Hand-over from the visit to a distributor that supplies service robots to restaurants and supermarkets and looks after them in the field. They want a self-driving indoor delivery robot with three open trays and a screen, 800 a year, sold under their own label.

**Work**
- 10 kg a tray, 30 kg in all. Each tray takes a 400 x 300 x 120 mm crate, and guests help themselves from front or back. Tray floors lie between 250 and 900 mm high.
- 1.2 m/s. 5 degree ramps and 10 mm door sills, fully loaded.
- Stops from full speed within 800 mm on a level floor. Holds on the ramp if power fails, yet staff can push it away when it is switched off.
- 12 hours a charge, at an average draw of 52 W. Their chargers suit 48 V packs.

**Size**
- At most 500 wide, 560 deep, 1,400 mm high and 55 kg empty.
- Turns on the spot in a 700 mm aisle.

**Rough handling**
- With the base held, nothing may break under 90 N pushing back on the top of the screen, 120 N sideways at the top of the tray structure, or a tray's whole load on its front edge.
- A touch on the nose must halt it.
- An emergency stop within reach of a standing adult, which still works after any single fault.
- Dry indoor floors, but drinks get spilt on the trays.

**Fits their dock**
- Two sprung pins, 52 mm apart and 57 mm above the floor, meet the robot's back. The dock is 80 mm high.

**Service**
- One technician with hand tools changes the battery or any wheel without taking off outer panels.

# The design

I size the drive at the brief's limits: 55 kg plus 30 kg. The 5 degree ramp takes 85 × 9.81 × sin 5° = 73 N, gaining 0.5 m/s each second takes 43 N, and I allow 12 N for rolling. On a 140 mm tyre that is 128 × 0.07 / 2 = 4.5 N m a wheel. A bought 150 W hub motor gives 8.5 N m rated and 25.5 peak, and 164 rpm makes 1.2 m/s. It carries its driver, encoder and bearings inside the wheel, which leaves the room inboard for its suspension. A gearmotor would lie just there.

**Six wheels and a 10 mm sill**

The aisle decides where the axle goes. With the drive wheels in the middle, the farthest point from the turning centre is the top tray's rear corner, at 303 mm, so the robot turns in 607 mm. Rear drive with casters only in front is simpler, but with the axle 150 mm further back the front corner swings at 404 mm. That needs 808 mm and fails.

Middle drive means casters at both ends, and six wheels don't share a floor by themselves. If the drive wheels were fixed, front casters on a 10 mm sill would lift them by 10 × 182 / 315 = 5.8 mm, and the robot would stand there spinning. Springing the casters instead would let the chassis nod as goods are taken. So the chassis stands on four unsprung casters, and a trailing arm on each side presses its hub motor down, with 8 degrees of swing each way, a little over 9 mm at the wheel.

The damper's spring gives 83 N on a lever of 82 mm, or 100 N at the tyre. With the weight of wheel and arm that makes about 134 N. This load doesn't grow with the goods, which is the price of the layout. Driving adds 60/68 of its force to it and braking takes as much away. At a friction of 0.7 a tyre can brake with 0.7 × 134 / (1 + 0.7 × 0.88) = 58 N. Both together slow 80 kg at 1.45 m/s², so I set the quick stop to 1.2.

The arm is a milled aluminium block on two plain bushes. Its pivot bracket is bent steel, and bends scatter. The fork is therefore 1.5 mm wider than the arm needs, and a ground sleeve, clamped to the inner cheek alone, sets 0.2 mm of end play. Spring-applied brakes of 4 N m on both axles hold 114 N without power, against 73 N on the ramp. A button on the side of the head lifts them from the battery, even when the robot is switched off.

At 800 a year I make the chassis of laser-cut, bent and tapped steel. It needs no tools of its own, and its weight sits where I want it: a 6 mm floor plate 31 mm above the ground, 5 mm walls and a 4 mm deck. Twelve hours at 52 W is 624 Wh, which a 48 V, 13 Ah pack holds only while it is new. I take 17 Ah: 65 cells of 3.4 Ah, 13 in series and 5 abreast, hold 65 × 3.4 × 3.6 = 796 Wh. They fill about 1.5 of the case's 2.4 litres, fifty standing and fifteen lying above them beside the protection board. The pack lies on a hatch in the middle of the floor.

**Three trays between two posts**

A single column at the back would block the guests behind it. Two posts at the sides leave front and back open. They are 6063 extrusions, 24 x 80, with two closed cells for stiffness and a cable channel between them that opens outward under a snap-on strip. They lean back 9 degrees. On upright posts the screen, which sits 80 mm ahead of them, would hang 109 mm in front of the axle; now it stands 38 mm behind it.

Two spring pins, 62 mm apart, set each post's lean, and four M6 clamp it. If the screws gave no grip, 90 N on the head, about 1.04 m above the pins, would put 90 × 1.04 / 2 / 0.062 = 750 N on a pin. In the 3 mm wall of the post's cell that is 50 N/mm². The 120 N sideways push bends each post's foot with 60 × 0.73 = 44 N m, roughly 14 N/mm². A 5 mm steel beam joins the tops inside the arch and carries the head through a bent neck bracket.

The trays are moulded PC-ABS with ribs, closed below by a 1 mm steel plate. Each has a loose silicone mat, dished 3 mm deep, that holds about 0.45 litre. Gaps above the mats are 241, 208 and, under the head, 159 mm.

The base shells, arch and head are mouldings too, because they need deep screw wells, laps and openings in walls that are seen. The covers split at the posts, so they slide off forward and backward with the posts standing. Foam tape seals that seam, the posts and the camera.

**Seeing, touching, stopping**

A lidar looks out through a 15 mm slot, 150 mm above the floor, over some 200 degrees. Two depth cameras look down through the same slot for drops and low objects, and another looks upward from the nose. If those miss something, the skirt is the bumper: it floats on four rubber mounts and slides back onto a ribbon switch along the floor plate's front edge. That reports a touch; it doesn't shorten the stop.

There are two stop buttons, one low at the back and a palm button behind the head, 1.08 m up. Each has two contacts, one for each of two channels. Either channel makes the motors brake at once, then applies the brakes and drops its own contactor by timer, without the processor.

Motor leads have slack beside the arm and rise through grommets in the deck. Each parts in a plug below the deck, at most 16 mm thick, on a tail of 140 mm beyond the wall clip. A hook-and-loop tie holds the folded tails against the wall. From the clip it is 91 mm to the underside of the floor plate, so the plugs can be drawn out through the gap of 20 x 54 mm that the plate leaves beside the arm. The tie's loose end hangs down into that gap, where a pull opens it. Head power, stop and brake release go up the left post, data and sound up the right one. All end in one plug at the neck, so the head comes off closed.

**Building it**

Arms with brackets and dampers are built on the bench and pinned to the floor plate. Walls, caster bridges, skirt and deck follow from above. Motors and casters go in from below, then electronics, posts, arch, head, covers and trays, and the battery last. Battery, casters and hub motors come out downward, with the robot raised. If a hub motor's leads could only be unplugged above the deck, the lowest tray and the rear cover would have to come off; their plugs below it spare that. The skirt comes off only after posts and deck; I accept that for a one-piece bumper.

**Against the brief**

Two changes that I ask for below, a deeper and heavier base and a camera that looks backward, aren't in the model that follows, and both hold up its release.

- Size: met, 454 of 500 wide, 502 of 560 deep, 1,230 of 1,400 high. Turning: met, 607 of 700 mm. A base of the full 500 x 560 mm needs 2 × (√(150² + 180²) + 100) = 669 mm, so its corners must keep their 100 mm radius.
- Mass: 50 kg by estimate, to be weighed.
- Trays: met. The crate fits on all three, 400 x 300 on 427 x 355 mm of mat and 120 high under at least 159; floors at 303, 562 and 788 mm, within 250 to 900.
- Speed and ramp: speed and torque met, 1.2 m/s and 4.5 of 8.5 N m, where the tyres find a friction of 0.34. With the casters 42 mm further out at both ends, as worked out under strength, the drive wheels must drop 175 × 224 / 399 × tan 5° = 8.6 mm at the ramp's foot, of the little over 9 they have. The spring has then eased by some 10 of its 15 mm, which leaves about 65 N on a tyre instead of 134. Whether that grips isn't shown: the friction it takes has to be worked out and tested.
- Sill: to be tested. Two front casters at 135 N need 2 × 135 × 1.04 = 281 N to climb 10 mm, a tyre friction of about 0.55. A slippery floor will need a run-up. On a narrow sill the arms reach their stops at 9.4 mm, so the drive wheels lift the chassis for the rest.
- Stopping: 720 mm on the level with 0.1 s of delay, to be tested; it needs a friction of about 0.5, or 0.57 at the 55 kg asked for under strength. Down the ramp only some 0.6 m/s² is left, so it runs about 1.3 m. That takes a friction of 0.7; at 0.57 and 55 kg just 1.2 - 0.86 = 0.34 m/s² is left. So the controller lets it go down at 0.5 m/s at most, wherever its map shows a ramp, to stop in 0.5² / (2 × 0.34) + 0.05 = 0.42 m, to be tested. With all goods on the trays' front edges, I expect the rear casters to lift in a quick stop, short of tipping. The wider stance asked for under strength must keep them down.
- Holding and pushing by hand: holding met, 114 N against 73, where the tyres find a friction of 0.36; pushing to be tested.
- Running time: on paper 796 / 52 = 15.3 h with a new pack, and 12.2 h when it is worn to 80%, where 13 Ah would give 9.6 h. What the pack still holds when the converters shut off at 40 V comes off these hours. If that is more than 796 × 0.8 - 624 = 13 Wh, the worn pack misses the 12 hours, and needs cells of more than 3.4 Ah. To be tested.
- Strength with the base held: to be tested. The highest stress I find is about 115 N/mm², half the yield point, in the 3 mm steel plate inside the head: 13.7 N m on two strips 40 mm wide. Standing free and empty, the robot tips at roughly 60 N on the head, and there I count steadiness as missed. A base this narrow gives no more at 50 kg. The casters must move outward in a base grown toward the 500 x 560 mm allowed, weighted low up to 55 kg. How skirt, covers, lidar and dock contacts move with them has to be worked out. Now 60 N means a lever of 60 × 1.23 / 490 = 0.15 m. Rear casters (560 - 476) / 2 = 42 mm further back and 55 kg bring 540 × 0.192 / 1.23 = 84 N, to be tested. The 90 N is asked for with the base held, so the head needn't come lower.
- Touch and single-fault stop: provided, to be tested. After a touch at 1.2 m/s the robot still pushes on for up to 720 mm. The force on a leg has to be worked out before release, and with it the speed allowed near people. Reach of the stop: met, the palm button's 1.08 m lies within the 0.6 to 1.7 m of ISO 13850.
- Spills: to be tested. The lidar slot and the underside stay open.
- Dock: sizes met, docking to be tested. Contacts are at 57 mm and 52 apart, and the low stop button clears the dock by 6 mm. Nothing looks backward, so it docks at a creep, by its map. Halting before it touches anyone behind it is missed. That takes a depth camera that looks backward; its place, a sealed opening in the rear cover and its lead have to be worked out. How near it still sees a foot, and whether it lets the dock pass, has to be tested.
- Service: met on paper, once there is a lift to raise the robot, for battery and casters and for the drive wheels, whose plugs have 140 mm of lead for the 91 mm down to the plate's underside. Changing one is to be tested. One technician can't safely raise up to 55 kg, so the service kit needs a lockable hand-cranked lift, not drawn yet, that raises the robot 400 mm. Its two tines slide in from the front, 114 mm apart and 150 mm over all. That clears the hatch, 108 mm wide, and the wheel openings, which start 176 mm apart. With their pads they are 27 mm high, under a skirt 30 mm above the floor. Each is an 18 x 22 mm steel bar. With 55 kg in the deeper base it carries 270 N at 260 + 42 = 302 mm, which makes 56 N/mm². The lift's legs pass outside the robot, 520 mm apart, and reach 500 mm forward of the mast, well beyond that load, to keep it from tipping forward. A belt ties the posts to the lift's mast, because the tines stand close together.
- Mould and unit cost: not costed.

design.py (build123d, millimetres) builds the pieces and their assembly, and ends with product, the parts list, where each made piece names the folder of its shop programs. Its other words: bodies: what moves as one, the first standing still; joins: how the copies of a body hold; joints: a tree, each at 0 in the pose drawn; stops: copies that meet at the end of a range; loops: pins that close a linkage; rolls: how it runs on the floor; springs: their two ends; cables: drawn only; order: each copy with the way it comes from, and how far; show: about six seconds of the product at work; along: threaded on before the wire is fixed; carries: the load of its use; yearly: how many are made in a year; spec: the ratings, loads, sizes and flows of such a product; drives: what moves each axis; tools: tool points with their payload. Part 1 of 4:

FILE: design.py
"""Three-tray delivery robot: two braked hub motors on sprung arms, four casters, a leaning arch and a screen. It drives toward -y."""

import functools
import math

from build123d import *


# Base outline: straight sides, bowed ends, round corners
BASE_W, BASE_D, BOW_R, CORNER_R = 454, 476, 800, 100
SHELL, SKIRT_WALL, HEAD_WALL, WELL_FLOOR = 3, 3.5, 2.5, 2.5
CLEARANCE_Z, SKIRT_PART_Z, SEAM_Z, BASE_TOP = 30, 37, 133, 235
SKIRT_ROWS = ((SKIRT_PART_Z, 0), (128, 2.4), (SEAM_Z, 5.5))  # height, inset
LIP_ROWS = ((124, 4), (129, 4.5), (142, 12))
PLAQUE_W, PLAQUE_ROWS = 116, ((114, 1.2), (142, 7))
COVER_ROWS, COVER_SETBACK = ((SEAM_Z + 1, 4), (BASE_TOP, 12)), 5
GROOVES, GROOVE_Z, GROOVE_PITCH, GROOVE_W, GROOVE_FLOOR, GROOVE_DEPTH, GROOVE_END = 6, 47, 13.5, 5, 4, 1.3, -130
SLOT_Y, SLOT_FLOOR, SLOT_TOP = -110, LIP_ROWS[-1][0], 157
SPLIT_Y, SEAM = -19, 0.4  # the covers meet behind the foot covers
LAP, LAP_WALL, SEAL, SEAL_GAP, COVER_SEAL_W, NARROW_SEAL_W = 14, 2.2, 2, 1.4, 10, 6  # foam tape in the seam, round the posts and the camera
EYE_Y, EYE_Z, EYE_TILT, EYE_W, EYE_H, EYE_RECESS_W, LENS_PITCH = -208, 217, 35, 76, 20, 112, 48
TRIM_W, TRIM_H, TRIM_PROUD = 2.2, 2, 0.8
HEEL_Y, HEEL_H, HEEL_R, HEEL_SLOPE = 31, 24, 24, 75  # the top sweeps up into the back of each post
LIGHT_W, LIGHT_TOP, LIGHT_Y, LIGHT_SCREW_X, LIGHT_PLAY = 230, 147, 206, 80, 1
SWITCH_Z, SWITCH_WINDOW, SWITCH_PITCH = 98, (90, 32), 31
DOCK_Z, DOCK_WINDOW, DOCK_PITCH = 57, (76, 24), 52
FOOT_OUTLINE = ((-41, 351.4), (-58, 240), (-50, 220), (4, 158), (98, 158), (104, 178), (24, 238), (38, 338.9))  # y, z

# Posts and arch: x across, y through the post, z along it
LEAN, POST_ZERO = 9, 355
POST_X, POST_W, POST_D, POST_FROM, POST_TO = 187, 24, 80, -196, 588
POST_WEB, POST_WALL, CHANNEL, CHANNEL_LIP, LIP_DEPTH, POST_COVER = 5, 3, 40, 1.5, 10, 2.5  # section inside
LEG, LEG_PLAY, BARB = 1.3, 0.3, 0.7
ARCH_X, ARCH_TOP, ARCH_FLAT, ARCH_SHOULDER, SHOULDER_R = 215, 703, 120, 648, 40
ARCH_UNDER, ARCH_UNDER_X, ARCH_HAUNCH = 642, 140, 622
COLLAR, COLLAR_GAP, BELLY = 3, 1, 11
PRONG_Y, PRONG_L, PRONG_W, PRONG_T, PRONG_PLAY, PRONG_LEAD, PRONG_DRAFT = 24.5, 16, 5, 1.2, 0.5, 2, 0.5

# Trays
TRAY_W, TRAY_D, TRAY_R, TRAY_LEVELS, TRAY_STAGGER = 368, 440, 48, (291, 550, 776), 22
TRAY_FLOOR, TRAY_RIM, TRAY_LIP, MAT, MAT_RIM = 12, 15, 20, 2, 3
TRAY_RIB, TRAY_RIB_PITCH, TRAY_RIB_X, TRAY_SKIN = 1.8, 60, (168, 118, 38), 1
BRACKET_L, BRACKET_DROP, BRACKET_BOLTS, BRACKET_PINS, TRAY_SLOT = 300, 19, 26, 58, 42

# Head: y up the screen, z backward from the glass
HEAD_Y, HEAD_Z, HEAD_LEAN = 38, 1103, 12
HEAD_W, HEAD_H, HEAD_R, BEZEL_D, BACK_D, BEZEL_DRAFT = 180, 260, 34, 52, 56, 1 / 40
GLASS_INSET, GLASS, SCREEN, SCREEN_DROP = 3, 2, (146, 198), 7
NAPE_ROWS = ((54, 175, -36, 127, 30), (86, 104, -34, 108, 12))  # depth, width, bottom, top, corner
HUMP_ROWS = ((54, 177, 44, 128.5, 32), (106, 84, 72, 117, 10))
HEAD_BUTTON, HEAD_VENT = (62, 27), (20, 27)  # up, back
FACE_EYE = (-56, 111)
HEAD_STOP_Y, ANTENNA_Y = 0, 40  # both on the nape
HEAD_SCREWS, BOSS_GRIP = ((-75, 105), (75, 105), (-54, -117), (54, -117)), 10
NECK_STANDOFF, SKY_EYE_Y, SKY_EYE_Z, WINDOW, HEAD_BOARD_Y, HEAD_BOARD_BOLTS = 25, 92, 78, 1.5, 22, (100, 70)
HEAD_FRAME_Z = BACK_D + HEAD_WALL - NECK_STANDOFF
NECK_X, NECK_Y, NECK_HOLE, NECK_PLUG_D, NECK_PLUG_L = 28, (-86, -66), 20, 16, 44

# Chassis
HEAVY_PLATE, PLATE, FRAME, MID_SHEET, NECK_SHEET, LIGHT_SHEET, PLATE_BEND = 8, 6, 5, 4, 3, 2, 8
FLOOR_Z, FLOOR_INSET, DECK_Z = 31, 8, 178
FLOOR_TOP, DECK_TOP = FLOOR_Z + PLATE, DECK_Z + MID_SHEET
BAY_X, FRAME_Y = 57, 104
BAY_FEET, BAY_HEAD, SIDE_SCREW = ((BAY_X + 18, 54), (BAY_X + 18, 90)), (BAY_X + 18, 56), (POST_X - 19, 91)
TONGUE_W, TONGUE_TOP, STAY_L, STAY_TOE, STAY_BOLT_Z, STAY_SCREW_X, STAY_SCREW_Y = 136, 227, 104, 138, 217, (146, 161), 40
COVER_SCREW_X, FRONT_SCREW_Y, REAR_SCREW_Y = 132, (-160, -86), (42, 128)
CASTER_D, CASTER_TRAIL, CASTER_TOP, CASTER_BOLTS, CASTER_ROOM = 65, 20, 89, 45, 58
FRONT_CASTER, REAR_CASTER = (134, -153), (145, 162)
BRIDGE_W, BRIDGE_FOOT, BRIDGE_SCREW, BRIDGE_SEAT = 72, 41, 39, (-36, 14)
BRIDGE_TOP = CASTER_TOP + PLATE
LIDAR_Y, LIDAR_Z, LIDAR_D, LIDAR_BASE, LIDAR_BOLTS, LIDAR_FLANGE, LIDAR_SPAN = -160, 112, 60, 70, 56, 4, 168
DROP_X, DROP_Y, DROP_Z, DROP_TILT, DROP_SENSOR, DROP_BOLTS, DROP_FOOT = 90, -186, 159.5, 16, (40, 12, 14), 32, (28, -192)
BATTERY, BATTERY_PLUG, PAD, PAD_GAP = (104, 196, 120), (40, 30), (60, 20, 3), 2
STRAP_W, STRAP_FOOT, STRAP_SCREW, HATCH_SCREW = 60, 20, (16, 111), (44, 111)
STRAP_SPAN, STRAP_H = BATTERY[1] + 1, BATTERY[2] + PAD_GAP
BUMPER, BUMPER_END, SKIRT_FLOAT, MOUNT_D, MOUNT_H, MOUNT_THREAD = 3, -150, 3.5, 10, 15, 6
SPEAKER_Y, SPEAKER_BOLTS = 162, 60
PANEL_Y, PANEL_SCREW, DOCK_SCREW_X, DOCK_D, CONTACT = 224, (34, 210), 9, 15, (16, 9, 1.2)
CAMERA, CAMERA_BOLTS, CAMERA_FOOT = (90, 25, 23), 45, (47, -163)
COMPUTER, COMPUTER_Y, COMPUTER_BOLTS, RESISTOR_AT, RESISTOR_BOLTS = (112, 80, 38), -80, (124, 64), (101, -14), 64
CONTACTOR, CONTACTOR_X, CONTACTOR_BOLTS = (32, 46, 42), 67, 64
BOARD, BOARD_STANDOFF, BOARD_MARGIN = 1.6, 12, 5
POWER_BOARD, POWER_Y, CONTROL_BOARD, CONTROL_Y, LIGHT_BOARD = (200, 110), 117, (90, 56), 0, (190, 16)
BOARD_Z = DECK_Z + BOARD_STANDOFF
GROMMET_HOLE, GROMMETS = 25, ((102, -98), (-102, -98), (108, 48), (-108, 48), (-36, 46), (30, 183), (-30, 183))
CLIP_H, DECK_CLIP, WALL_CLIP = 21, (126, -24), (52, 118)

# Drive and suspension
TYRE_D, TYRE_W, TRACK, AXLE_D, AXLE_FLATS, AXLE_BORE = 140, 45, 365, 16, 12, 7.5
AXLE_Z = TYRE_D / 2
BRAKE_D, BRAKE_L = 76, 15
ARM_X, PIVOT_Y, PIVOT_Z, SWING, BLOCK_W, BLOCK_TOP, PIVOT_WALL, END_PLAY = 124, -68, 60, 8, 32, 89, 13, 0.2
CHEEK_L, PIVOT_SCREW_Y, PIVOT_PIN_Y, FORK_PLAY, SPIGOT_D, SPIGOT_L = 52, 9, 18, 1.5, 18, 7
CAP_L, CAP_BOLTS, CAP_GAP, AXLE_PLAY = 44, 28, 0.3, 0.1
SLEEVE_D, SLEEVE_BORE, SLEEVE_COLLAR, BUSH_D, BUSH_L, BUSH_FLANGE = 12, 8.2, 16, 14, 12, 1
PIN_D, PIN_PLAY, CLIP_GROOVE, CLIP = 8, 0.04, 6, 0.7
DAMPER_FOOT, DAMPER_Z, LUG, EYE_SLOT, DAMPER_EYE_W = (12, 103), 163, 10, 11, 10
SPRING_SEAT, SPRING_D, SPRING_WIRE = 17, 24, 2.5
CHEEK_X = BLOCK_W / 2 + BUSH_FLANGE + END_PLAY / 2

# Holes
CLEAR = {3: 3.4, 4: 4.5, 5: 5.5, 6: 6.6, 8: 9}
CLINCH = {3: (4.2, 6.3, 1.5), 4: (5.4, 7.9, 2), 5: (6.4, 8.7, 2), 6: (8.7, 11, 4)}  # hole, body, height
SPRING_PIN, SPRING_PIN_L = 5, 10  # ISO 8752
STOP_HOLE, STOP_KEY = 22.3, (3.2, 24.1)  # panel hole and its key notch, IEC 60947-5-1
STANDOFF = {3: 4.2, 5: 7.1}
PILOT = {2.9: 2.3, 3.9: 3.1}

SIDES = (1, -1)
UP = (Align.CENTER, Align.CENTER, Align.MIN)
DOWN = (Align.CENTER, Align.CENTER, Align.MAX)
ARCH = Pos(0, 0, POST_ZERO) * Rot(-LEAN, 0, 0)
HEAD = Pos(0, HEAD_Y, HEAD_Z) * Rot(-HEAD_LEAN, 0, 0) * Plane((0, 0, 0), (-1, 0, 0), (0, 1, 0)).location
HEAD_IN_ARCH = ARCH.inverse() * HEAD
EYE = Plane((0, EYE_Y, EYE_Z), (1, 0, 0), (0, -1, math.tan(math.radians(EYE_TILT))))


def post_y(z):
    """Where the middle of a post lies at a height."""
    return (z - POST_ZERO) * math.tan(math.radians(LEAN))


def inset_at(rows, z):
    """Inset of a drafted wall at a height."""
    (z0, a), (z1, b) = rows[:2]
    return a + (b - a) * (z - z0) / (z1 - z0)


def mirrored(*points):
    """Points and their images in both axes."""
    return sorted({(i * x, j * y) for x, y in points for i in SIDES for j in SIDES})


TRAY_SCREW_X, TRAY_SCREW_Y = TRAY_RIB_X[0], [j * TRAY_RIB_PITCH for j in SIDES]
TRAY_SCREWS, SKIN_SCREWS = mirrored((TRAY_SCREW_X, TRAY_RIB_PITCH)), mirrored((TRAY_RIB_X[1], 3 * TRAY_RIB_PITCH))
CASTERS = [(i * x, y) for x, y in (FRONT_CASTER, REAR_CASTER) for i in SIDES]
FRONT_CASTERS = CASTERS[:2]
# The skirt floats on a rubber mount at the tip of each caster bridge
SKIRT_MOUNTS = [(i * (x + BRIDGE_SCREW), y) for x, y in (FRONT_CASTER, REAR_CASTER) for i in SIDES]
SKIRT_SCREWS = [(x, y, BRIDGE_TOP + MOUNT_H) for x, y in SKIRT_MOUNTS]
BEAM_W, BEAM_TOP = 34, ARCH_TOP - 10
CAP_SCREW, NECK_BOLT_X, ARCH_SCREW_X, ARCH_SCREW_Z, ARCH_TAB_Y = (36, -7), (14, 60), 56, 674, 23
CAP_SEAT = BEAM_TOP + NECK_SHEET


# Outlines and bodies that the shells are cut from


def plan(z, inset, wider=0, setback=0):
    """The base's outline at a height; the front may be set back."""
    x, r, bow = BASE_W / 2 - CORNER_R + wider, CORNER_R - inset, BOW_R - inset
    turn = math.asin(x / (BOW_R - CORNER_R))
    rear = BASE_D / 2 - BOW_R + (BOW_R - CORNER_R) * math.cos(turn)
    with BuildSketch(Plane.XY.offset(z)) as outline:
        with BuildLine():
            for i, y, other in ((1, rear, rear - setback), (-1, rear - setback, rear)):
                end = (x + r * math.sin(turn), y + r * math.cos(turn))
                Line((i * (x + r), -i * other), (i * (x + r), i * y))
                RadiusArc((i * (x + r), i * y), (i * end[0], i * end[1]), -r)
                RadiusArc((i * end[0], i * end[1]), (-i * end[0], i * end[1]), -bow)
                RadiusArc((-i * end[0], i * end[1]), (-i * (x + r), i * y), -r)
        make_face()
    return outline.sketch


def tier(rows, inset=0, wider=0, setback=0):
    """The base's outline lofted through rows of height and inset."""
    with BuildPart() as body:
        loft([plan(z, i + inset, wider, setback) for z, i in rows], ruled=True)
    return body.part


def block(x, y, z):
    """A box between pairs of coordinates."""
    return Solid.make_box(abs(x[1] - x[0]), abs(y[1] - y[0]), abs(z[1] - z[0]), Plane((min(x), min(y), min(z))))


def cone(at, d, height, draft=1.0):
    """A boss or well that rises from a point and widens by its draft."""
    return Solid.make_cone(d / 2, d / 2 + height * math.tan(math.radians(draft)), height, Plane(at))


def rounded(plane, w, h, r, at=(0, 0)):
    with BuildSketch(plane) as outline:
        with Locations(at):
            RectangleRounded(w, h, r)
    return outline.sketch


def polygon(plane, points, radii=0):
    """A closed outline with one radius, or one for each corner."""
    radii = radii if isinstance(radii, (list, tuple)) else [radii] * len(points)
    with BuildSketch(plane) as outline:
        with BuildLine():
            Polyline(*points, close=True)
        make_face()
        for point, r in zip(points, radii):
            if r:
                fillet(outline.vertices().sort_by_distance(Vector(point))[0], r)
    face = outline.sketch.face()
    return face if face.normal_at().dot(plane.z_dir) > 0 else -face


def offset_line(points, by):
    """An open polyline moved to its left."""
    points = [Vector(p) for p in points]
    normals = [Vector(a.Y - b.Y, b.X - a.X).normalized() for a, b in zip(points, points[1:])]
    pairs = zip([normals[0], *normals], [*normals, normals[-1]])
    return [tuple(p + (m + n) * (by / (1 + m.dot(n))))[:2] for p, (m, n) in zip(points, pairs)]


def folded(plane, points, t, r=None):
    """Section of bent sheet: one face runs through the points, the metal lies to their left."""
    inner = r if isinstance(r, (list, tuple)) else [r or t] * (len(points) - 2)
    lefts = [(b[0] - a[0]) * (c[1] - b[1]) > (b[1] - a[1]) * (c[0] - b[0]) for a, b, c in zip(points, points[1:], points[2:])]
    near = [0, *(k + t * left for k, left in zip(inner, lefts)), 0]
    far = [0, *(k + t * (not left) for k, left in zip(inner, lefts)), 0]
    return polygon(plane, [*points, *offset_line(points, t)[::-1]], near + far[::-1])


@functools.cache
def skirt_body(wall=0):
    """The skirt's outside, or with a wall the room in it."""
    shoulder = ((20, -0.45), (SEAM_Z - wall, inset_at(SKIRT_ROWS, SEAM_Z - wall)))
    rows = shoulder if wall > 2 else ((20, -0.45), SKIRT_ROWS[1], (SEAM_Z - wall, 5)) if wall else ((CLEARANCE_Z, 1.7), *SKIRT_ROWS)
    lower = lambda rows: (*rows[:-1], (rows[-1][0] - wall, rows[-1][1] - wall / 3))
    with BuildPart() as nose:
        add(tier(lower(LIP_ROWS), wall))
        add(tier(lower(PLAQUE_ROWS), wall + 1.1 * bool(wall)) & block((wall - PLAQUE_W / 2, PLAQUE_W / 2 - wall), (-300, -200), (0, 200)))
        split(bisect_by=Plane((0, SLOT_Y - SKIRT_FLOAT - wall, SLOT_FLOOR), z_dir=(0, -1, -0.03)))
    with BuildPart() as body:
        add(tier(rows, wall))
        add(nose.part)
    return body.part


def skirt_wells(wall):
    # Screw wells
    return [cone((x, y, z + wall), 16 - 2 * wall, SLOT_TOP - z) for x, y, z in SKIRT_SCREWS]


def make_skirt():
    with BuildPart() as skirt:
        add(skirt_body())
        with BuildPart(mode=Mode.PRIVATE) as room:
            add(skirt_body(SKIRT_WALL))
            add(skirt_wells(0), mode=Mode.SUBTRACT)
            for i in SIDES:
                add(cone((i * LIGHT_SCREW_X, LIGHT_Y, SEAM_Z - 12), 6.5, 12), mode=Mode.SUBTRACT)
        add(room.part, mode=Mode.SUBTRACT)
        add(skirt_wells(WELL_FLOOR), mode=Mode.SUBTRACT)
        # Rear wall of the lidar slot
        extrude(rounded(Plane.XY.offset(SLOT_FLOOR - 1), BASE_W - 26, 2.6, 1, (0, SLOT_Y - SKIRT_FLOAT - 1.7)), SLOT_TOP - SLOT_FLOOR + 1, taper=1)
        # Bumper ribs: grooves that run out in the corners
        for k in range(GROOVES):
            z = GROOVE_Z + k * GROOVE_PITCH
            face = inset_at(SKIRT_ROWS, z)
            rows = ((z - GROOVE_W / 2, face - 0.3), (z - GROOVE_FLOOR / 2, face + GROOVE_DEPTH), (z + GROOVE_FLOOR / 2, face + GROOVE_DEPTH), (z + GROOVE_W / 2, face - 0.3))
            groove = block((-BASE_W, BASE_W), (-BASE_D, GROOVE_END), (rows[0][0], rows[-1][0])) - tier(rows, wider=GROOVE_DEPTH + 0.1)
            if z > PLAQUE_ROWS[0][0] - GROOVE_W:
                groove -= block((-PLAQUE_W / 2, PLAQUE_W / 2), (-BASE_D, 0), (0, SEAM_Z))
            add(groove, mode=Mode.SUBTRACT)
        # Opening for the chassis
        x, y = BASE_W / 2 - 16, FRAME_Y + SKIRT_FLOAT + 1
        opening = ((x, -y), (x, 126), (124, 126), (124, 192), (-124, 192), (-124, 126), (-x, 126), (-x, -y))
        extrude(polygon(Plane.XY.offset(SEAM_Z - 6), opening, 6), 7, mode=Mode.SUBTRACT)
        # The lidar lifts out through the slot's floor
        extrude(rounded(Plane.XY.offset(SLOT_FLOOR), LIDAR_BASE + 3, LIDAR_BASE + 3, 9, (0, LIDAR_Y)), 6, both=True, mode=Mode.SUBTRACT)
        with Locations(*SKIRT_SCREWS):
            Cylinder(CLEAR[4] / 2, 8, mode=Mode.SUBTRACT)
        with Locations(*[(i * LIGHT_SCREW_X, LIGHT_Y, SEAM_Z) for i in SIDES]):
            Cylinder(PILOT[2.9] / 2, 10, align=DOWN, mode=Mode.SUBTRACT)
        for z, window in ((SWITCH_Z, SWITCH_WINDOW), (DOCK_Z, DOCK_WINDOW)):
            extrude(rounded(Plane((0, BASE_D / 2 + 2, z), (1, 0, 0), (0, -1, 0)), *window, 4), 12, taper=1, mode=Mode.SUBTRACT)
    return skirt.part


@functools.cache
def cover_body(wall=0):
    """Both covers as one body, with the scoop for the depth camera."""
    low = SEAM_Z + 1 - 10 * bool(wall)
    with BuildPart() as body:
        add(tier([(z, inset_at(COVER_ROWS, z)) for z in (low, BASE_TOP - wall)], wall, setback=COVER_SETBACK))
        fillet(body.edges().group_by(Axis.Z)[-1], 4 - wall / 2)
        extrude(rounded(EYE.offset(-wall), EYE_RECESS_W + 2 * wall, 100, 4, (0, 20)), 40, taper=-20, mode=Mode.SUBTRACT)
    return body.part


def cover_wells(ys, wall):
    # Screw wells under the lowest tray
    return [cone((i * COVER_SCREW_X, y, DECK_TOP + wall), 15 - 2 * wall, 60) for i in SIDES for y in ys]


NOTCH_Y = [post_y(BASE_TOP - SHELL / 2) + j * (POST_D / 2 / math.cos(math.radians(LEAN)) + SEAL_GAP) for j in (-1, 1)]
LAP_X, LAP_Z = POST_X - SEAL - 0.5, BASE_TOP - SHELL - SEAL_GAP


def seam_plane(way):
    return Plane((0, SPLIT_Y + way * SEAM / 2, BASE_TOP), z_dir=(0, way, 0.01))


def cover(way, ys):
    """The half of the covers that lies that way from the split, with its screw wells and the notches for the posts."""
    with BuildPart() as half:
        add(cover_body())
        add(cover_body(SHELL).cut(*cover_wells(ys, 0)), mode=Mode.SUBTRACT)
        add(cover_wells(ys, WELL_FLOOR), mode=Mode.SUBTRACT)
        split(bisect_by=seam_plane(way))
        add([block((i * (POST_X - SEAL_GAP), i * (POST_X + POST_W + SEAL_GAP)), NOTCH_Y, (BASE_TOP - 7, BASE_TOP + 1)) for i in SIDES], mode=Mode.SUBTRACT)
        with Locations(*[(i * COVER_SCREW_X, y, DECK_TOP) for i in SIDES for y in ys]):
            Cylinder(CLEAR[4] / 2, 8, mode=Mode.SUBTRACT)
    return half.part


def lidar_slot():
    outline = ((SLOT_Y + 1, SEAM_Z - 5), (SLOT_Y, SLOT_TOP), (-BASE_D, SLOT_TOP), (-BASE_D, SEAM_Z - 5))
    with BuildPart() as slot:
        extrude(polygon(Plane.YZ, outline, (0, 7, 0, 0)), BASE_W, both=True)
    return slot.part


def make_front_cover():
    with BuildPart() as front:
        add(cover(-1, FRONT_SCREW_Y))
        add(lidar_slot(), mode=Mode.SUBTRACT)
        height = EYE_H * math.cos(math.radians(EYE_TILT))
        extrude(rounded(Plane.XZ.offset(-EYE_Y - 14).shift_origin((0, EYE_Y + 14, EYE_Z - 0.8)), EYE_W, height, height / 2 - 0.5), 24, taper=-1, mode=Mode.SUBTRACT)
    return front.part


HEEL_TOP = BASE_TOP + HEEL_H
HEEL_LINE = [*((HEEL_Y + (HEEL_TOP - z) / math.tan(math.radians(HEEL_SLOPE)), z) for z in (HEEL_TOP + 4, BASE_TOP)), (BASE_D + 40, BASE_TOP)]  # y, z
HEEL_ROWS = [(z, inset_at(COVER_ROWS, z)) for z in (BASE_TOP - 8, HEEL_TOP)]


def under_the_heel(drop):
    """All that lies below the sweep of the top, lowered by a drop."""
    tip, corner, end = offset_line(HEEL_LINE, -drop)
    with BuildPart() as body:
        extrude(polygon(Plane.YZ, (tip, corner, end, (end[0], 0), (-BASE_D, 0), (-BASE_D, tip[1])), (0, HEEL_R + drop, 0, 0, 0, 0)), BASE_W, both=True)
    return body.part


def heels(wall=0):
    """The blends behind both posts, or with a wall the room under them."""
    front, low, top = NOTCH_Y[1] + wall, BASE_TOP - SHELL - wall, HEEL_TOP - 2 * wall
    with BuildPart() as blends:
        add(tier(HEEL_ROWS, wall * SHELL / LAP_WALL))
        add(under_the_heel(wall), mode=Mode.INTERSECT)
        side = ((front + post_y(top) - post_y(BASE_TOP), top), (front, BASE_TOP), (front, low), (HEEL_LINE[1][0] + HEEL_R, low), (HEEL_LINE[1][0] + HEEL_R, top))
        extrude(polygon(Plane.YZ, side), BASE_W, both=True, mode=Mode.INTERSECT)
        extrude(rounded(Plane.XY.offset(low), 2 * (POST_X + wall), BASE_D, 1), 2 * HEEL_H, taper=-1.5, mode=Mode.SUBTRACT)
    return blends.part.solids()


def trim_ring(proud):
    """The rebate along the rear top edge and up both heels; standing proud, the trim that lies in it."""
    with BuildPart() as ring:
        add(tier(HEEL_ROWS, -proud))
        add(tier(HEEL_ROWS, TRIM_W), mode=Mode.SUBTRACT)
        extrude(folded(Plane.YZ, offset_line(HEEL_LINE, -TRIM_H), TRIM_H + proud, HEEL_R - proud), BASE_W, both=True, mode=Mode.INTERSECT)
    return ring.part


def light_notch(play):
    x, z = LIGHT_W / 2 + play, LIGHT_TOP + play
    with BuildPart() as notch:
        outline = ((-x - 0.5, SEAM_Z - 3), (x + 0.5, SEAM_Z - 3), (x, z), (-x, z))
        extrude(polygon(Plane.XZ.offset(-BASE_D / 2 - 5), outline, (0, 0, 5, 5)), 50)
    return notch.part


def make_rear_cover():
    with BuildPart() as rear:
        add(cover(1, REAR_SCREW_Y))
        add(heels())
        add(heels(LAP_WALL), mode=Mode.SUBTRACT)
        add(trim_ring(3), mode=Mode.SUBTRACT)
        # A lap reaches under the front cover and carries the seal
        add(block((-LAP_X, LAP_X), (SPLIT_Y, SPLIT_Y + LAP_WALL), (LAP_Z, BASE_TOP - SHELL)))
        split(bisect_by=seam_plane(1))
        add(block((-LAP_X, LAP_X), (SPLIT_Y - LAP, SPLIT_Y + LAP_WALL), (LAP_Z - LAP_WALL, LAP_Z)))
        add(light_notch(LIGHT_PLAY), mode=Mode.SUBTRACT)
    return rear.part


def make_rear_trim():
    with BuildPart() as trim:
        add(trim_ring(TRIM_PROUD))
    return trim.part


def make_cover_seal():
    with BuildPart() as tape:
        Box(2 * LAP_X, COVER_SEAL_W, SEAL, align=UP)
    return tape.part


def make_post_seal():
    """Foam tape wrapped level round the leaning post."""
    depth = POST_D / math.cos(math.radians(LEAN))
    with BuildPart() as tape:
        with BuildSketch():
            RectangleRounded(POST_W + 2 * SEAL, depth + 2 * SEAL, 2 + SEAL)
            RectangleRounded(POST_W, depth, 2, mode=Mode.SUBTRACT)
        extrude(amount=NARROW_SEAL_W / math.cos(math.radians(LEAN)), dir=(0, math.tan(math.radians(LEAN)), 1))
    return tape.part


def make_light_lens():
    face, floor = COVER_ROWS[0][1], SEAM_Z + 2
    with BuildPart() as lens:
        add(tier(((SEAM_Z, face - 0.5), (LIGHT_TOP + 1, face + 0.5))))
        add(tier(((floor, face + 2.8), (LIGHT_TOP + 2, face + 2.5))), mode=Mode.SUBTRACT)
        add(light_notch(0), mode=Mode.INTERSECT)
        split(bisect_by=Plane((0, LIGHT_Y - 9, 0), z_dir=(0, 1, 0)))
        with Locations(*[(i * LIGHT_SCREW_X, LIGHT_Y, SEAM_Z) for i in SIDES]):
            Cylinder(CLEAR[3] / 2, 8, mode=Mode.SUBTRACT)
    return lens.part


def make_camera_seal():
    """Foam tape round the inside of the camera's opening; the camera's own front glass closes it."""
    with BuildPart() as tape:
        with BuildSketch():
            SlotOverall(EYE_W + 2 * NARROW_SEAL_W - 2, EYE_H + 2 * NARROW_SEAL_W - 2)
            SlotOverall(EYE_W - 2, EYE_H - 2, mode=Mode.SUBTRACT)
        extrude(amount=-SEAL)
    return tape.part


def foot_section(out):
    """Front view of a face that follows the covers' wall and then the post."""
    wall = lambda z: BASE_W / 2 - inset_at(COVER_ROWS, z)
    (z0, a), (z1, b) = COVER_ROWS
    knee = z0 + (wall(z0) - POST_X - POST_W) * (z1 - z0) / (b - a)
    line = ((wall(z0) + out, z0), (POST_X + POST_W + out, knee), (POST_X + POST_W + out, 400), (POST_X, 400), (POST_X, z0))
    with BuildPart() as body:
        extrude(polygon(Plane.XZ, line), BASE_D / 2, both=True)
    return body.part


def make_left_foot_cover():
    with BuildPart() as foot:
        extrude(polygon(Plane.YZ.offset(POST_X + POST_W - 1), FOOT_OUTLINE, (1, 30, 30, 10, 8, 8, 30, 1)), 14, taper=1)
        add(foot_section(POST_COVER), mode=Mode.INTERSECT)
        # Two ribs close the wedge between post and cover
        ribs = [block((POST_X + POST_W, BASE_W), (y - 1, y + 1), (BASE_TOP + 8 - POST_ZERO, 285 - POST_ZERO)).moved(ARCH) for y in (-POST_D / 2 + 3, POST_D / 2 - 3)]
        add(foot_section(0).cut(*ribs), mode=Mode.SUBTRACT)
    return foot.part


def make_right_foot_cover():
    with BuildPart() as foot:
        add(make_left_foot_cover())
        mirror(about=Plane.YZ, mode=Mode.REPLACE)
    return foot.part


# Posts and arch


def post_section():
    """Two closed cells and, between them, a cable channel that opens outward."""
    with BuildSketch() as section:
        with Locations((POST_W / 2, 0)):
            RectangleRounded(POST_W, POST_D, 2)
        cell = (POST_D - CHANNEL) / 2 - 2 * POST_WALL
        with Locations(*[(POST_W / 2, j * (CHANNEL / 2 + POST_WALL + cell / 2)) for j in SIDES]):
            RectangleRounded(POST_W - 2 * POST_WALL, cell, 1.5, mode=Mode.SUBTRACT)
        with Locations(((POST_WEB + POST_W - LIP_DEPTH) / 2, 0)):
            RectangleRounded(POST_W - LIP_DEPTH - POST_WEB, CHANNEL, 0.5, mode=Mode.SUBTRACT)
        with Locations((POST_W, 0)):
            Rectangle(2 * LIP_DEPTH + 2, CHANNEL - 2 * CHANNEL_LIP, mode=Mode.SUBTRACT)
    return section.sketch


def in_post(y, z):
    """A place in the robot as it lies in the post."""
    return tuple((ARCH.inverse() * Pos(0, y, z)).position)[1:]


FOOT_PITCH, FOOT_LOW, FOOT_CABLE, CABLE_WAY, STAY_Y = 22, -184, (0, -163), 24, post_y(STAY_BOLT_Z)
LOW_BOLTS, STAY_BOLTS = [(j * FOOT_PITCH / 2, FOOT_LOW) for j in SIDES], [in_post(STAY_Y + j * FOOT_PITCH / 2, STAY_BOLT_Z) for j in SIDES]
FOOT_PINS = ((0, 172), (-53, 205))  # y, z: they set the post's lean
BEAM_BOLTS = [(0, POST_TO - 14), (0, POST_TO - 52)]
TRAY_BOLTS, TRAY_PINS = ([in_post(post_y(z - BRACKET_DROP) + j * pitch / 2, z - BRACKET_DROP) for z in TRAY_LEVELS for j in SIDES] for pitch in (BRACKET_BOLTS, BRACKET_PINS))
POST_HOLES = ((LOW_BOLTS + STAY_BOLTS, CLEAR[6]), (TRAY_BOLTS + BEAM_BOLTS, CLEAR[5]), (TRAY_PINS + [in_post(*pin) for pin in FOOT_PINS], SPRING_PIN), ([FOOT_CABLE], CABLE_WAY))


def post(hand):
    """The post on one hand; its web lies on x = 0."""
    with BuildPart() as profile:
        extrude(post_section().moved(Pos(0, 0, POST_FROM)), POST_TO - POST_FROM)
        for bolts, d in POST_HOLES:
            with BuildSketch(Plane.YZ):
                with Locations(*[(hand * y, z) for y, z in bolts]):
                    Circle(d / 2)
            extrude(amount=POST_WEB + 1, mode=Mode.SUBTRACT)
    return profile.part


def make_left_post():
    return post(1)


def make_right_post():
    return post(-1)


POST_COVER_FROM = in_post(*FOOT_OUTLINE[0])[1] + SEAM
POST_COVER_L = round(POST_TO - SEAM - POST_COVER_FROM, 1)


def post_cover_section():
    """A strip with two barbed legs that catch behind the channel's lips; their 45 degree ramps let go when it is peeled off."""
    leg, lip, rise = CHANNEL / 2 - CHANNEL_LIP - LEG_PLAY, POST_W - LIP_DEPTH + LEG_PLAY - 0.05, LEG_PLAY + BARB
    half = ((POST_W + POST_COVER, POST_D / 2), (POST_W, POST_D / 2), (POST_W, leg), (lip, leg), (lip - rise, leg + rise),
            (lip - rise - 0.2, leg + rise), (lip - 3.8, leg), (lip - 3.8, leg - LEG), (POST_W, leg - LEG))
    return polygon(Plane.XY, [*half, *((x, -y) for x, y in half[::-1])], [1.5, *[0] * 16, 1.5])


def make_post_cover():
    with BuildPart() as strip:
        extrude(post_cover_section(), POST_COVER_L)
    return strip.part


def arch_line(inset=0):
    """The arch's outer edge from foot to foot; its legs lean in by the mould's draft."""
    half = ((ARCH_X + 1, POST_TO), (ARCH_X, ARCH_SHOULDER), (ARCH_FLAT, ARCH_TOP))
    return offset_line([*half, *((-x, z) for x, z in half[::-1])], inset)


def arch_outline(plane, inset, low=POST_TO):
    line = arch_line(inset)
    points = [(line[0][0], low), *line[1:-1], (line[-1][0], low)]
    return polygon(plane, points, (0, SHOULDER_R - inset, 24 - inset, 24 - inset, SHOULDER_R - inset, 0))


def head_outline(plane, grow, at=(0, 0)):
    return rounded(plane, HEAD_W + 2 * grow, HEAD_H + 2 * grow, HEAD_R + grow, at)


def cradle(grow, depth, taper=0):
    """The head's outline, grown, as it sinks into the arch to a depth behind the glass."""
    seat = (HEAD_IN_ARCH * Pos(0, 0, BACK_D - 7)).position
    with BuildPart() as body:
        extrude(head_outline(Plane((0, -POST_D / 2, seat.Z), (-1, 0, 0), (0, 1, 0)).offset(-4), grow), 40, taper=taper)
        split(bisect_by=Plane(HEAD_IN_ARCH).offset(depth), keep=Keep.BOTTOM)
    return body.part


def arch_half():
    """Face and underside of the front half of the arch."""
    front = Plane.XZ.offset(POST_D / 2)
    half = ((POST_X, POST_TO + SEAM), (POST_X, ARCH_HAUNCH), (ARCH_UNDER_X, ARCH_UNDER))
    under = [*half, *((-x, z) for x, z in half[::-1])][::-1]
    with BuildPart() as shell:
        extrude(arch_outline(front, SHELL + 0.2, POST_TO + SEAM), -HEAD_WALL)
        extrude(polygon(front, [(-POST_X, POST_TO - 5), *under[1:-1], (POST_X, POST_TO - 5)], (0, 14, 20, 20, 14, 0)), -5, mode=Mode.SUBTRACT)
        extrude(-folded(front, under, HEAD_WALL, (14, 20, 20, 14)), POST_D / 2 - SEAM / 2, taper=0.6)
        extrude(-folded(front, [(x, max(z, POST_TO + SEAM)) for x, z in arch_line(SHELL + 0.2)], 2, (SHOULDER_R - 5.2, 18.8, 18.8, SHOULDER_R - 5.2)), 8, taper=1)
    return shell.part


def neck_holes(plane, screw=STANDOFF[5] + 0.4, way=NECK_HOLE + 4):
    """The four neck screws and the cable way between them; in the shells they pass the standoffs, which bear on steel."""
    with BuildSketch(plane) as holes:
        with Locations(*[(i * NECK_X, y) for i in SIDES for y in NECK_Y]):
            Circle(screw / 2)
        with Locations((0, sum(NECK_Y) / 2)):
            Circle(way / 2)
    return holes.sketch


def make_arch_front():
    grow, top = COLLAR_GAP + COLLAR, ARCH_TOP - SHELL - 0.2
    behind = block((-ARCH_X, ARCH_X), (-POST_D / 2, 0), (POST_TO, top))
    with BuildPart() as shell:
        add(arch_half())
        add(cradle(grow + BELLY, BACK_D + HEAD_WALL, 1) & behind & block((-ARCH_X, ARCH_X), (-POST_D, 0), (POST_TO, ARCH_UNDER + 1)))
        relief = cradle(grow + BELLY - HEAD_WALL, BACK_D + 10, -1) & block((-ARCH_X, ARCH_X), (HEAD_WALL - POST_D / 2, 0), (POST_TO, ARCH_UNDER))
        add(relief, mode=Mode.SUBTRACT)
        add(cradle(grow + HEAD_WALL, BACK_D + HEAD_WALL, 1) & behind)
        add(cradle(grow, BACK_D, 1), mode=Mode.SUBTRACT)
        extrude(neck_holes(Plane(HEAD_IN_ARCH).offset(BACK_D - 1)), 6, mode=Mode.SUBTRACT)
    return shell.part


def arch_wells(wall):
    # Screw wells
    return [cone((0, 0, 0), 14 - 2 * wall, 30).moved(Pos(i * ARCH_SCREW_X, ARCH_TAB_Y + wall, ARCH_SCREW_Z) * Rot(-90, 0, 0)) for i in SIDES]


def make_arch_rear():
    with BuildPart() as shell:
        add(arch_half())
        mirror(about=Plane.XZ, mode=Mode.REPLACE)
        add([well & block((-ARCH_X, ARCH_X), (0, POST_D / 2), (POST_TO, ARCH_TOP)) for well in arch_wells(0)])
        add(arch_wells(2.2), mode=Mode.SUBTRACT)
        with BuildSketch(Plane.XZ.offset(-ARCH_TAB_Y)):
            with Locations(*[(i * ARCH_SCREW_X, ARCH_SCREW_Z) for i in SIDES]):
                Circle(CLEAR[4] / 2)
        extrude(amount=4, both=True, mode=Mode.SUBTRACT)
    return shell.part


def cap_wells(wall):
    # Screw wells behind the head
    return [cone((i * CAP_SCREW[0], CAP_SCREW[1], CAP_SEAT + wall), 15 - 2 * wall, 12) for i in SIDES]


def cap_ribs():
    # Two ribs in each leg end in prongs that hold it in the post's cells
    x, tip, step = POST_X + POST_W - POST_WALL - PRONG_PLAY, POST_TO - PRONG_L, POST_TO + SEAM
    grow = (ARCH_TOP - tip) * math.tan(math.radians(PRONG_DRAFT))
    prong = ((x - PRONG_W, tip), (x - PRONG_LEAD, tip), (x - 0.2, tip + 2 * PRONG_LEAD), (x, step))
    side = polygon(Plane.XZ, [*prong, (ARCH_X, step), (ARCH_X, ARCH_TOP), (x - PRONG_W - grow, ARCH_TOP)])
    with BuildPart() as ribs:
        with BuildSketch(Plane.YZ):
            with Locations(*[(j * PRONG_Y, ARCH_TOP) for j in SIDES]):
                Trapezoid(PRONG_T + 2 * grow, ARCH_TOP - tip, 90 - PRONG_DRAFT, rotation=180, align=(Align.CENTER, Align.MIN))
        extrude(amount=ARCH_X)
        extrude(side & arch_outline(Plane.XZ, SHELL / 2, tip), POST_D / 2, both=True, mode=Mode.INTERSECT)
        mirror(about=Plane.YZ)
    return ribs.part


def make_arch_cap():
    with BuildPart() as cap:
        extrude(folded(Plane.XZ, arch_line(), SHELL, (SHOULDER_R - SHELL, 21, 21, SHOULDER_R - SHELL)), POST_D / 2 + 0.5, both=True)
        add(cap_ribs())
        add([well & block((-ARCH_X, ARCH_X), (-20, 20), (POST_TO, ARCH_TOP)) for well in cap_wells(0)])
        add(cap_wells(WELL_FLOOR), mode=Mode.SUBTRACT)
        with Locations(*[(i * CAP_SCREW[0], CAP_SCREW[1], CAP_SEAT) for i in SIDES]):
            Cylinder(CLEAR[4] / 2, 8, mode=Mode.SUBTRACT)
        # The head sinks into the front edge
        back = (HEAD_IN_ARCH * Pos(0, -35, BACK_D + 0.4)).position.Y
        add(block((-HEAD_W / 2 - COLLAR_GAP, HEAD_W / 2 + COLLAR_GAP), (-POST_D, back), (BEAM_TOP, ARCH_TOP + 1)), mode=Mode.SUBTRACT)
    return cap.part


def make_collar():
    with BuildPart() as collar:
        add(cradle(COLLAR_GAP + COLLAR, BACK_D, 1))
        add(cradle(COLLAR_GAP + 0.4, BACK_D + 5, -1), mode=Mode.SUBTRACT)
        add(block((-ARCH_X, ARCH_X), (-POST_D / 2 - 2, 0), (POST_TO, ARCH_TOP - SHELL - 0.2)), mode=Mode.INTERSECT)
    return collar.part


# Trays


def tray_outline(z, inset):
    return rounded(Plane.XY.offset(z), TRAY_W - 2 * inset, TRAY_D - 2 * inset, TRAY_R - inset)


def rib(w, d, at, height):
    """A drafted rib that hangs from a point."""
    with BuildPart() as blade:
        with BuildSketch(Plane(at)):
            Rectangle(w, d)
        extrude(amount=-height, taper=0.8)
    return blade.part


def tray_slots(z, width):
    """The slots take up each tray's stagger on its brackets."""
    with BuildSketch(Plane.XY.offset(z)) as slots:
        with Locations(*TRAY_SCREWS):
            SlotCenterToCenter(TRAY_SLOT, width, rotation=90)
    return slots.sketch


def tray_wells(wall):
    # Screw wells under the mat
    with BuildPart() as wells:
        extrude(tray_slots(TRAY_SKIN + wall, 14 - 1.6 * wall), TRAY_FLOOR, taper=-1)
    return wells.part.solids()


def make_tray():
    under = TRAY_FLOOR - SHELL
    with BuildPart() as tray:
        loft([tray_outline(z, i) for z, i in ((0, 1.6), (3, 0.3), (TRAY_FLOOR, 0), (TRAY_LIP, 0.5))], ruled=True)
        extrude(tray_outline(TRAY_FLOOR, 3.4), TRAY_LIP, taper=-3, mode=Mode.SUBTRACT)
        # The rim dips at the corners and along the front
        x, y = TRAY_W / 2 - TRAY_R, TRAY_D / 2 - TRAY_R
        for i in SIDES:
            extrude(rounded(Plane.XY.offset(TRAY_RIM), 100, 100, 2, (i * (x + 50), y + 50)), 6, taper=-60, mode=Mode.SUBTRACT)
        extrude(rounded(Plane.XY.offset(TRAY_RIM), TRAY_W + 40, 100, 2, (0, -y - 50)), 6, taper=-60, mode=Mode.SUBTRACT)
        # Ribbed underside with screw bosses, closed by the shelf plate
        with BuildPart(mode=Mode.PRIVATE) as room:
            extrude(tray_outline(0, 3.5), under, taper=1)
            ribs = [(TRAY_W, TRAY_RIB, (0, k * TRAY_RIB_PITCH)) for k in range(-3, 4)]
            ribs += [(TRAY_RIB, TRAY_D, (i * x, 0)) for i in SIDES for x in TRAY_RIB_X]
            add([rib(w, d, (*at, under), under - TRAY_SKIN) for w, d, at in ribs], mode=Mode.SUBTRACT)
            add([cone((x, y, TRAY_SKIN), 7.8, under) for x, y in SKIN_SCREWS], mode=Mode.SUBTRACT)
            add(tray_wells(0), mode=Mode.SUBTRACT)
        add(room.part, mode=Mode.SUBTRACT)
        add(tray_wells(WELL_FLOOR), mode=Mode.SUBTRACT)
        extrude(tray_slots(0, CLEAR[4]), under, mode=Mode.SUBTRACT)
        with Locations(*SKIN_SCREWS):
            Cylinder(PILOT[3.9] / 2, under + 1.1, align=UP, mode=Mode.SUBTRACT)
    return tray.part


def make_mat():
    """A shallow dish: it holds a spilt bottle, and lifts out to be emptied."""
    with BuildPart() as mat:
        extrude(tray_outline(0, 3.8), MAT + MAT_RIM, taper=2)
        extrude(tray_outline(MAT, 4.6 + MAT), MAT_RIM, taper=-10, mode=Mode.SUBTRACT)
    return mat.part


# Head


def bezel_body(wall=0):
    with BuildPart() as body:
        start = GLASS + wall if wall else 0
        loft([head_outline(Plane.XY.offset(z), -wall - (BEZEL_D - z) * BEZEL_DRAFT) for z in (start, BEZEL_D + bool(wall))], ruled=True)
    return body.part


def bezel_cores():
    # The screw bosses are cored from under the glass
    return [cone((x, y, GLASS), 4.6, HEAD_FRAME_Z - GLASS - BOSS_GRIP, -1) for x, y in HEAD_SCREWS]


def make_bezel():
    with BuildPart() as bezel:
        add(bezel_body())
        fillet(bezel.edges().group_by(Axis.Z)[0], 0.8)
        add(bezel_body(HEAD_WALL), mode=Mode.SUBTRACT)
        extrude(head_outline(Plane.XY, 0.2 - GLASS_INSET), GLASS, mode=Mode.SUBTRACT)
        extrude(rounded(Plane.XY, SCREEN[0] + 7, SCREEN[1] + 9, 2, (0, -SCREEN_DROP)), 6, mode=Mode.SUBTRACT)
        add([cone((x, y, GLASS + 1), 8, HEAD_FRAME_Z - GLASS - 1, -1) for x, y in HEAD_SCREWS])
        add(bezel_cores(), mode=Mode.SUBTRACT)
        add([cone((x, y, HEAD_FRAME_Z - BOSS_GRIP), PILOT[2.9] - 0.1, BOSS_GRIP, 0.6) for x, y in HEAD_SCREWS], mode=Mode.SUBTRACT)
        with Locations((*FACE_EYE, 0)):
            Cylinder(5, 12, mode=Mode.SUBTRACT)  # the face camera looks through here
        # Button and vent slots in the side
        with BuildSketch(Plane.YZ.offset(-HEAD_W / 2 - 1)):
            with Locations(HEAD_BUTTON):
                Circle(6.1)
            with Locations(HEAD_VENT):
                with GridLocations(5, 0, 6, 1):
                    SlotOverall(13, 2.2, rotation=90)
        extrude(amount=8, mode=Mode.SUBTRACT)
    return bezel.part


@functools.cache
def back_body(wall=0):
    """The head's back: a flat rim, the nape above the arch, and the hump of the ceiling camera."""
    with BuildPart() as body:
        loft([head_outline(Plane.XY.offset(z), -wall - i) for z, i in ((BEZEL_D - 5 * bool(wall), 0), (BACK_D - wall, 0.4))], ruled=True)
        for (z0, w0, a0, b0, r0), (z1, w1, a1, b1, r1) in (NAPE_ROWS, HUMP_ROWS):
            side = wall * 1.3
            sections = ((z0 - wall / 2, w0 + wall / 2, a0, b0, r0), (z1 - wall, w1 + 2 * wall, a1, b1 + wall / 4, r1))
            loft([rounded(Plane.XY.offset(z), w - 2 * side - 1.2 * wall * (z > z0), b - a - 2.1 * wall, r - wall / 2, (0, (a + b) / 2)) for z, w, a, b, r in sections], ruled=True)
    return body.part


def back_wells(wall):
    # Screw wells
    return [cone((x, y, HEAD_FRAME_Z + NECK_SHEET + wall), 11.4 - 2 * wall, 70, 0.6) for x, y in HEAD_SCREWS]


def make_head_back():
    with BuildPart() as back:
        add(back_body())
        add(back_body(HEAD_WALL), mode=Mode.SUBTRACT)
        inside = back_body() + block((-HEAD_W, HEAD_W), (-HEAD_H, HEAD_H), (0, BEZEL_D + 1))
        add([well & inside for well in back_wells(0)])
        add(back_wells(2), mode=Mode.SUBTRACT)
        with Locations(*[(x, y, HEAD_FRAME_Z + NECK_SHEET) for x, y in HEAD_SCREWS]):
            Cylinder(CLEAR[3] / 2, 8, mode=Mode.SUBTRACT)
        extrude(neck_holes(Plane.XY.offset(BEZEL_D)), 6, mode=Mode.SUBTRACT)
        # Hole and key notch for the upper stop button
        with BuildSketch(Plane.XY.offset(NAPE_ROWS[1][0])):
            with Locations((0, HEAD_STOP_Y)):
                Circle(STOP_HOLE / 2)
                Rectangle(STOP_KEY[0], STOP_KEY[1] - STOP_HOLE / 2, align=(Align.CENTER, Align.MIN))
        extrude(amount=-HEAD_WALL, mode=Mode.SUBTRACT)
        with Locations(Pos(0, HUMP_ROWS[1][3] + 5, SKY_EYE_Z) * Rot(90, 0, 0)):
            Cylinder(7.5, 16, mode=Mode.SUBTRACT)  # the ceiling camera looks through here
    return back.part


def make_ceiling_window():
    with BuildPart() as window:
        extrude(rounded(Plane.XY, 22, 22, 8), WINDOW)  # bonded under the hole in the hump
    return window.part


def make_cover_glass():
    with BuildPart() as glass:
        extrude(head_outline(Plane.XY, -GLASS_INSET), GLASS)
        extrude(rounded(Plane.XY, *SCREEN, 0.5, (0, -SCREEN_DROP)), GLASS, mode=Mode.SUBTRACT)
        with Locations((*FACE_EYE, 0)):
            Cylinder(3, 2 * GLASS, mode=Mode.SUBTRACT)
    return glass.part


def make_display():
    with BuildPart() as display:
        extrude(rounded(Plane.XY, *SCREEN, 0.5, (0, -SCREEN_DROP)), GLASS)
        extrude(rounded(Plane.XY.offset(GLASS), SCREEN[0] + 6, SCREEN[1] + 8, 2, (0, -SCREEN_DROP)), 5.5)
    return display.part


# Sheet metal, in which holes drawn at a thread's diameter are tapped


def holes(plane, d, points):
    with BuildSketch(plane) as circles:
        with Locations(*points):
            Circle(d / 2)
    return circles.sketch


def pattern(pitch, at=(0, 0)):
    """Four holes on a rectangle."""
    return [(at[0] + x, at[1] + y) for x, y in mirrored((pitch[0] / 2, pitch[1] / 2))]


def hat(span, height, foot, t):
    """Section of a bridge: its underside, from foot to foot."""
    x = span / 2
    return [(-x - t - foot, 0), (-x, 0), (-x, height), (x, height), (x, 0), (x + t + foot, 0)]


BRIDGE_FEET = [(-CASTER_ROOM - PLATE - x, j * (BRIDGE_W / 2 - 12)) for x in (16, BRIDGE_FOOT - 9) for j in SIDES]
BRIDGE_SCREWS = [(i * (x + u), y + v) for x, y in (FRONT_CASTER, REAR_CASTER) for i in SIDES for u, v in BRIDGE_FEET]

BRIDGE_SEATS = [(BRIDGE_SEAT[0], j * BRIDGE_SEAT[1]) for j in SIDES]
PIVOT_SCREWS, PIVOT_PINS = ([(i * ARM_X, PIVOT_Y + j * y) for i in SIDES for j in SIDES] for y in (PIVOT_SCREW_Y, PIVOT_PIN_Y))
STAY_FEET = [(x, j * STAY_SCREW_Y) for x in STAY_SCREW_X for j in SIDES]
STAY_SCREWS = [(i * x, STAY_Y + y) for i in SIDES for x, y in STAY_FEET]
DROP_FEET = [(i * DROP_X + j * DROP_FOOT[0], DROP_FOOT[1]) for i in SIDES for j in SIDES]
SPEAKER_SCREWS = [(0, j * SPEAKER_Y + k * SPEAKER_BOLTS / 2) for j in SIDES for k in SIDES]
PANEL_SCREWS = [(i * PANEL_SCREW[0], PANEL_SCREW[1]) for i in SIDES]
FRAME_SCREWS, DECK_SCREWS = mirrored(*BAY_FEET, SIDE_SCREW), mirrored(BAY_HEAD, SIDE_SCREW)
COVER_SCREWS = [(i * COVER_SCREW_X, y) for y in FRONT_SCREW_Y + REAR_SCREW_Y for i in SIDES]
CAMERA_FEET = [(i * CAMERA_FOOT[0], CAMERA_FOOT[1]) for i in SIDES]
RESISTOR_SCREWS = [(i * RESISTOR_AT[0], RESISTOR_AT[1] + j * RESISTOR_BOLTS / 2) for i in SIDES for j in SIDES]
CONTACTOR_SCREWS = mirrored((CONTACTOR_X, CONTACTOR_BOLTS / 2))
LIDAR_FEET = [(i * (FRONT_CASTER[0] + u), FRONT_CASTER[1] + v) for i in SIDES for u, v in BRIDGE_SEATS]
LIDAR_SCREWS = pattern((LIDAR_BOLTS, LIDAR_BOLTS), (0, LIDAR_Y))
HATCH_W, HATCH_L = BATTERY[0] + 4, STRAP_SPAN + 2 * (LIGHT_SHEET + STRAP_FOOT) + 4


def board_holes(size, y=0):
    """At the corners, and on a long board in the middle of its long edges too."""
    w, d = (v - 2 * BOARD_MARGIN for v in size)
    return pattern((w, d), (0, y)) + [(0, y + j * d / 2) for j in SIDES if w > 150]


BOARD_SCREWS = board_holes(POWER_BOARD, POWER_Y) + board_holes(CONTROL_BOARD, CONTROL_Y)


def make_floor_plate():
    """Hub motors, casters and battery come out through it from below."""
    inner, outer, half = (TRACK - TYRE_W) / 2 - 6, (TRACK + TYRE_W) / 2 + 5, TYRE_D / 2 + 3
    cap, brake = CAP_L / 2 + 5, BRAKE_D / 2 + 3
    well = ((ARM_X - 36, cap), (inner - BRAKE_L + 2, cap), (inner - BRAKE_L + 2, brake), (inner, brake), (inner, half), (outer, half))
    with BuildPart() as plate:
        extrude(plan(0, FLOOR_INSET), PLATE)
        for i in SIDES:
            extrude(polygon(Plane.XY, [(i * x, y) for x, y in (*well, *((x, -y) for x, y in well[::-1]))], 6), PLATE, mode=Mode.SUBTRACT)
        with BuildSketch():
            RectangleRounded(HATCH_W, STRAP_SPAN + 7, 4)
            RectangleRounded(STRAP_W + 4, HATCH_L, 3)
            with Locations(*FRONT_CASTERS):
                Circle(CASTER_ROOM)
            # The rear casters swing right into the corners
            with Locations(*[(i * (REAR_CASTER[0] + CASTER_ROOM), REAR_CASTER[1] + CASTER_ROOM) for i in SIDES]):
                RectangleRounded(4 * CASTER_ROOM, 4 * CASTER_ROOM, CASTER_ROOM)
            with Locations((0, SPEAKER_Y), (0, -SPEAKER_Y)):
                with GridLocations(0, 9, 1, 4):
                    SlotOverall(30, 4.5)
        extrude(amount=PLATE, mode=Mode.SUBTRACT)
        for d, points in ((6, BRIDGE_SCREWS), (5, mirrored(HATCH_SCREW)), (4, SPEAKER_SCREWS + PANEL_SCREWS), (CLEAR[5], FRAME_SCREWS), (CLEAR[6], PIVOT_SCREWS), (SPRING_PIN, PIVOT_PINS)):
            extrude(holes(Plane.XY, d, points), PLATE, mode=Mode.SUBTRACT)
    return plate.part


def make_caster_bridge():
    """Stands on the floor plate inboard of a caster and reaches out over it; its tip carries the skirt, and the front pair the lidar."""
    height, toe, tip, half = CASTER_TOP - FLOOR_TOP, -CASTER_ROOM - PLATE - BRIDGE_FOOT, BRIDGE_SCREW + 9, BRIDGE_W / 2
    top = ((toe, half), (CASTER_BOLTS / 2 + 8, half), (tip, 9))
    with BuildPart() as bridge:
        extrude(folded(Plane.XZ, ((toe, 0), (-CASTER_ROOM, 0), (-CASTER_ROOM, height), (tip, height)), PLATE, PLATE_BEND), half, both=True)
        extrude(polygon(Plane.XY, [*top, *((x, -y) for x, y in top[::-1])], 6), height + PLATE, mode=Mode.INTERSECT)
        for d, points in ((CLEAR[6], BRIDGE_FEET), (6, pattern((CASTER_BOLTS, CASTER_BOLTS))), (4, [(BRIDGE_SCREW, 0), *BRIDGE_SEATS])):
            extrude(holes(Plane.XY, d, points), height + PLATE, mode=Mode.SUBTRACT)
    return bridge.part


def make_bay_wall():
    tip, relief = BAY_X + 29, 2 * FRAME + 2
    with BuildPart() as wall:
        extrude(folded(Plane.XZ, ((tip, DECK_Z), (BAY_X, DECK_Z), (BAY_X, FLOOR_TOP), (tip, FLOOR_TOP)), FRAME), FRAME_Y, both=True)
        # The top flange leaves room for a contactor's screws
        extrude(rounded(Plane.YZ, CONTACTOR_BOLTS + 16, 2 * relief, 1.5, (0, DECK_Z)), tip, mode=Mode.SUBTRACT)
        extrude(holes(Plane.XY.offset(FLOOR_TOP), 5, [(x, j * y) for x, y in BAY_FEET for j in SIDES]), FRAME, mode=Mode.SUBTRACT)
        extrude(holes(Plane.XY.offset(DECK_Z), 5, [(BAY_HEAD[0], j * BAY_HEAD[1]) for j in SIDES]), -FRAME, mode=Mode.SUBTRACT)
    return wall.part


def on_frame(y, z):
    """A place in the post as it lies on the side frame."""
    return tuple((ARCH * Pos(0, y, z)).position)[1:]


FRAME_PINS = sorted({(j * y, z) for y, z in FOOT_PINS for j in SIDES})  # for either hand


def make_side_frame():
    tip, leg, root = POST_X - 30, TYRE_D / 2 + 7, DECK_Z - 2 * FRAME
    relief = leg - TONGUE_W / 2
    with BuildPart() as frame:
        extrude(folded(Plane.XZ, ((tip, FLOOR_TOP), (POST_X, FLOOR_TOP), (POST_X, DECK_Z), (tip, DECK_Z)), FRAME), FRAME_Y, both=True)
        # Tongue for the post between two round-ended reliefs, arch over the wheel
        add(block((0, POST_X), (-leg, leg), (root, DECK_Z)), mode=Mode.SUBTRACT)
        extrude(rounded(Plane.YZ.offset(POST_X), TONGUE_W, 90, 10, (0, TONGUE_TOP - 45)), -FRAME)
        extrude(holes(Plane.YZ, relief, [(j * (leg - relief / 2), root) for j in SIDES]), POST_X, mode=Mode.SUBTRACT)
        extrude(rounded(Plane.YZ, 2 * leg, 4 * leg, leg - 1, (0, AXLE_Z + 8 - leg)), POST_X, mode=Mode.SUBTRACT)
        # The feet are cut back from the casters' swing
        for j in SIDES:
            corner = ((tip - 1, j * (FRAME_Y - 11)), (tip + 11, j * (FRAME_Y + 1)), (tip - 1, j * (FRAME_Y + 1)))
            extrude(polygon(Plane.XY.offset(FLOOR_TOP), corner), FRAME, mode=Mode.SUBTRACT)
        for d, points in ((CLINCH[6][0], LOW_BOLTS), (7, STAY_BOLTS), (CABLE_WAY + 4, [FOOT_CABLE])):
            extrude(holes(Plane.YZ, d, [(j * y, z) for y, z in (on_frame(*p) for p in points) for j in SIDES]), POST_X, mode=Mode.SUBTRACT)
        extrude(holes(Plane.YZ.offset(POST_X), SPRING_PIN, FRAME_PINS), -FRAME, mode=Mode.SUBTRACT)
        extrude(holes(Plane.XY, 5, [(SIDE_SCREW[0], j * SIDE_SCREW[1]) for j in SIDES]), DECK_Z, mode=Mode.SUBTRACT)
    return frame.part
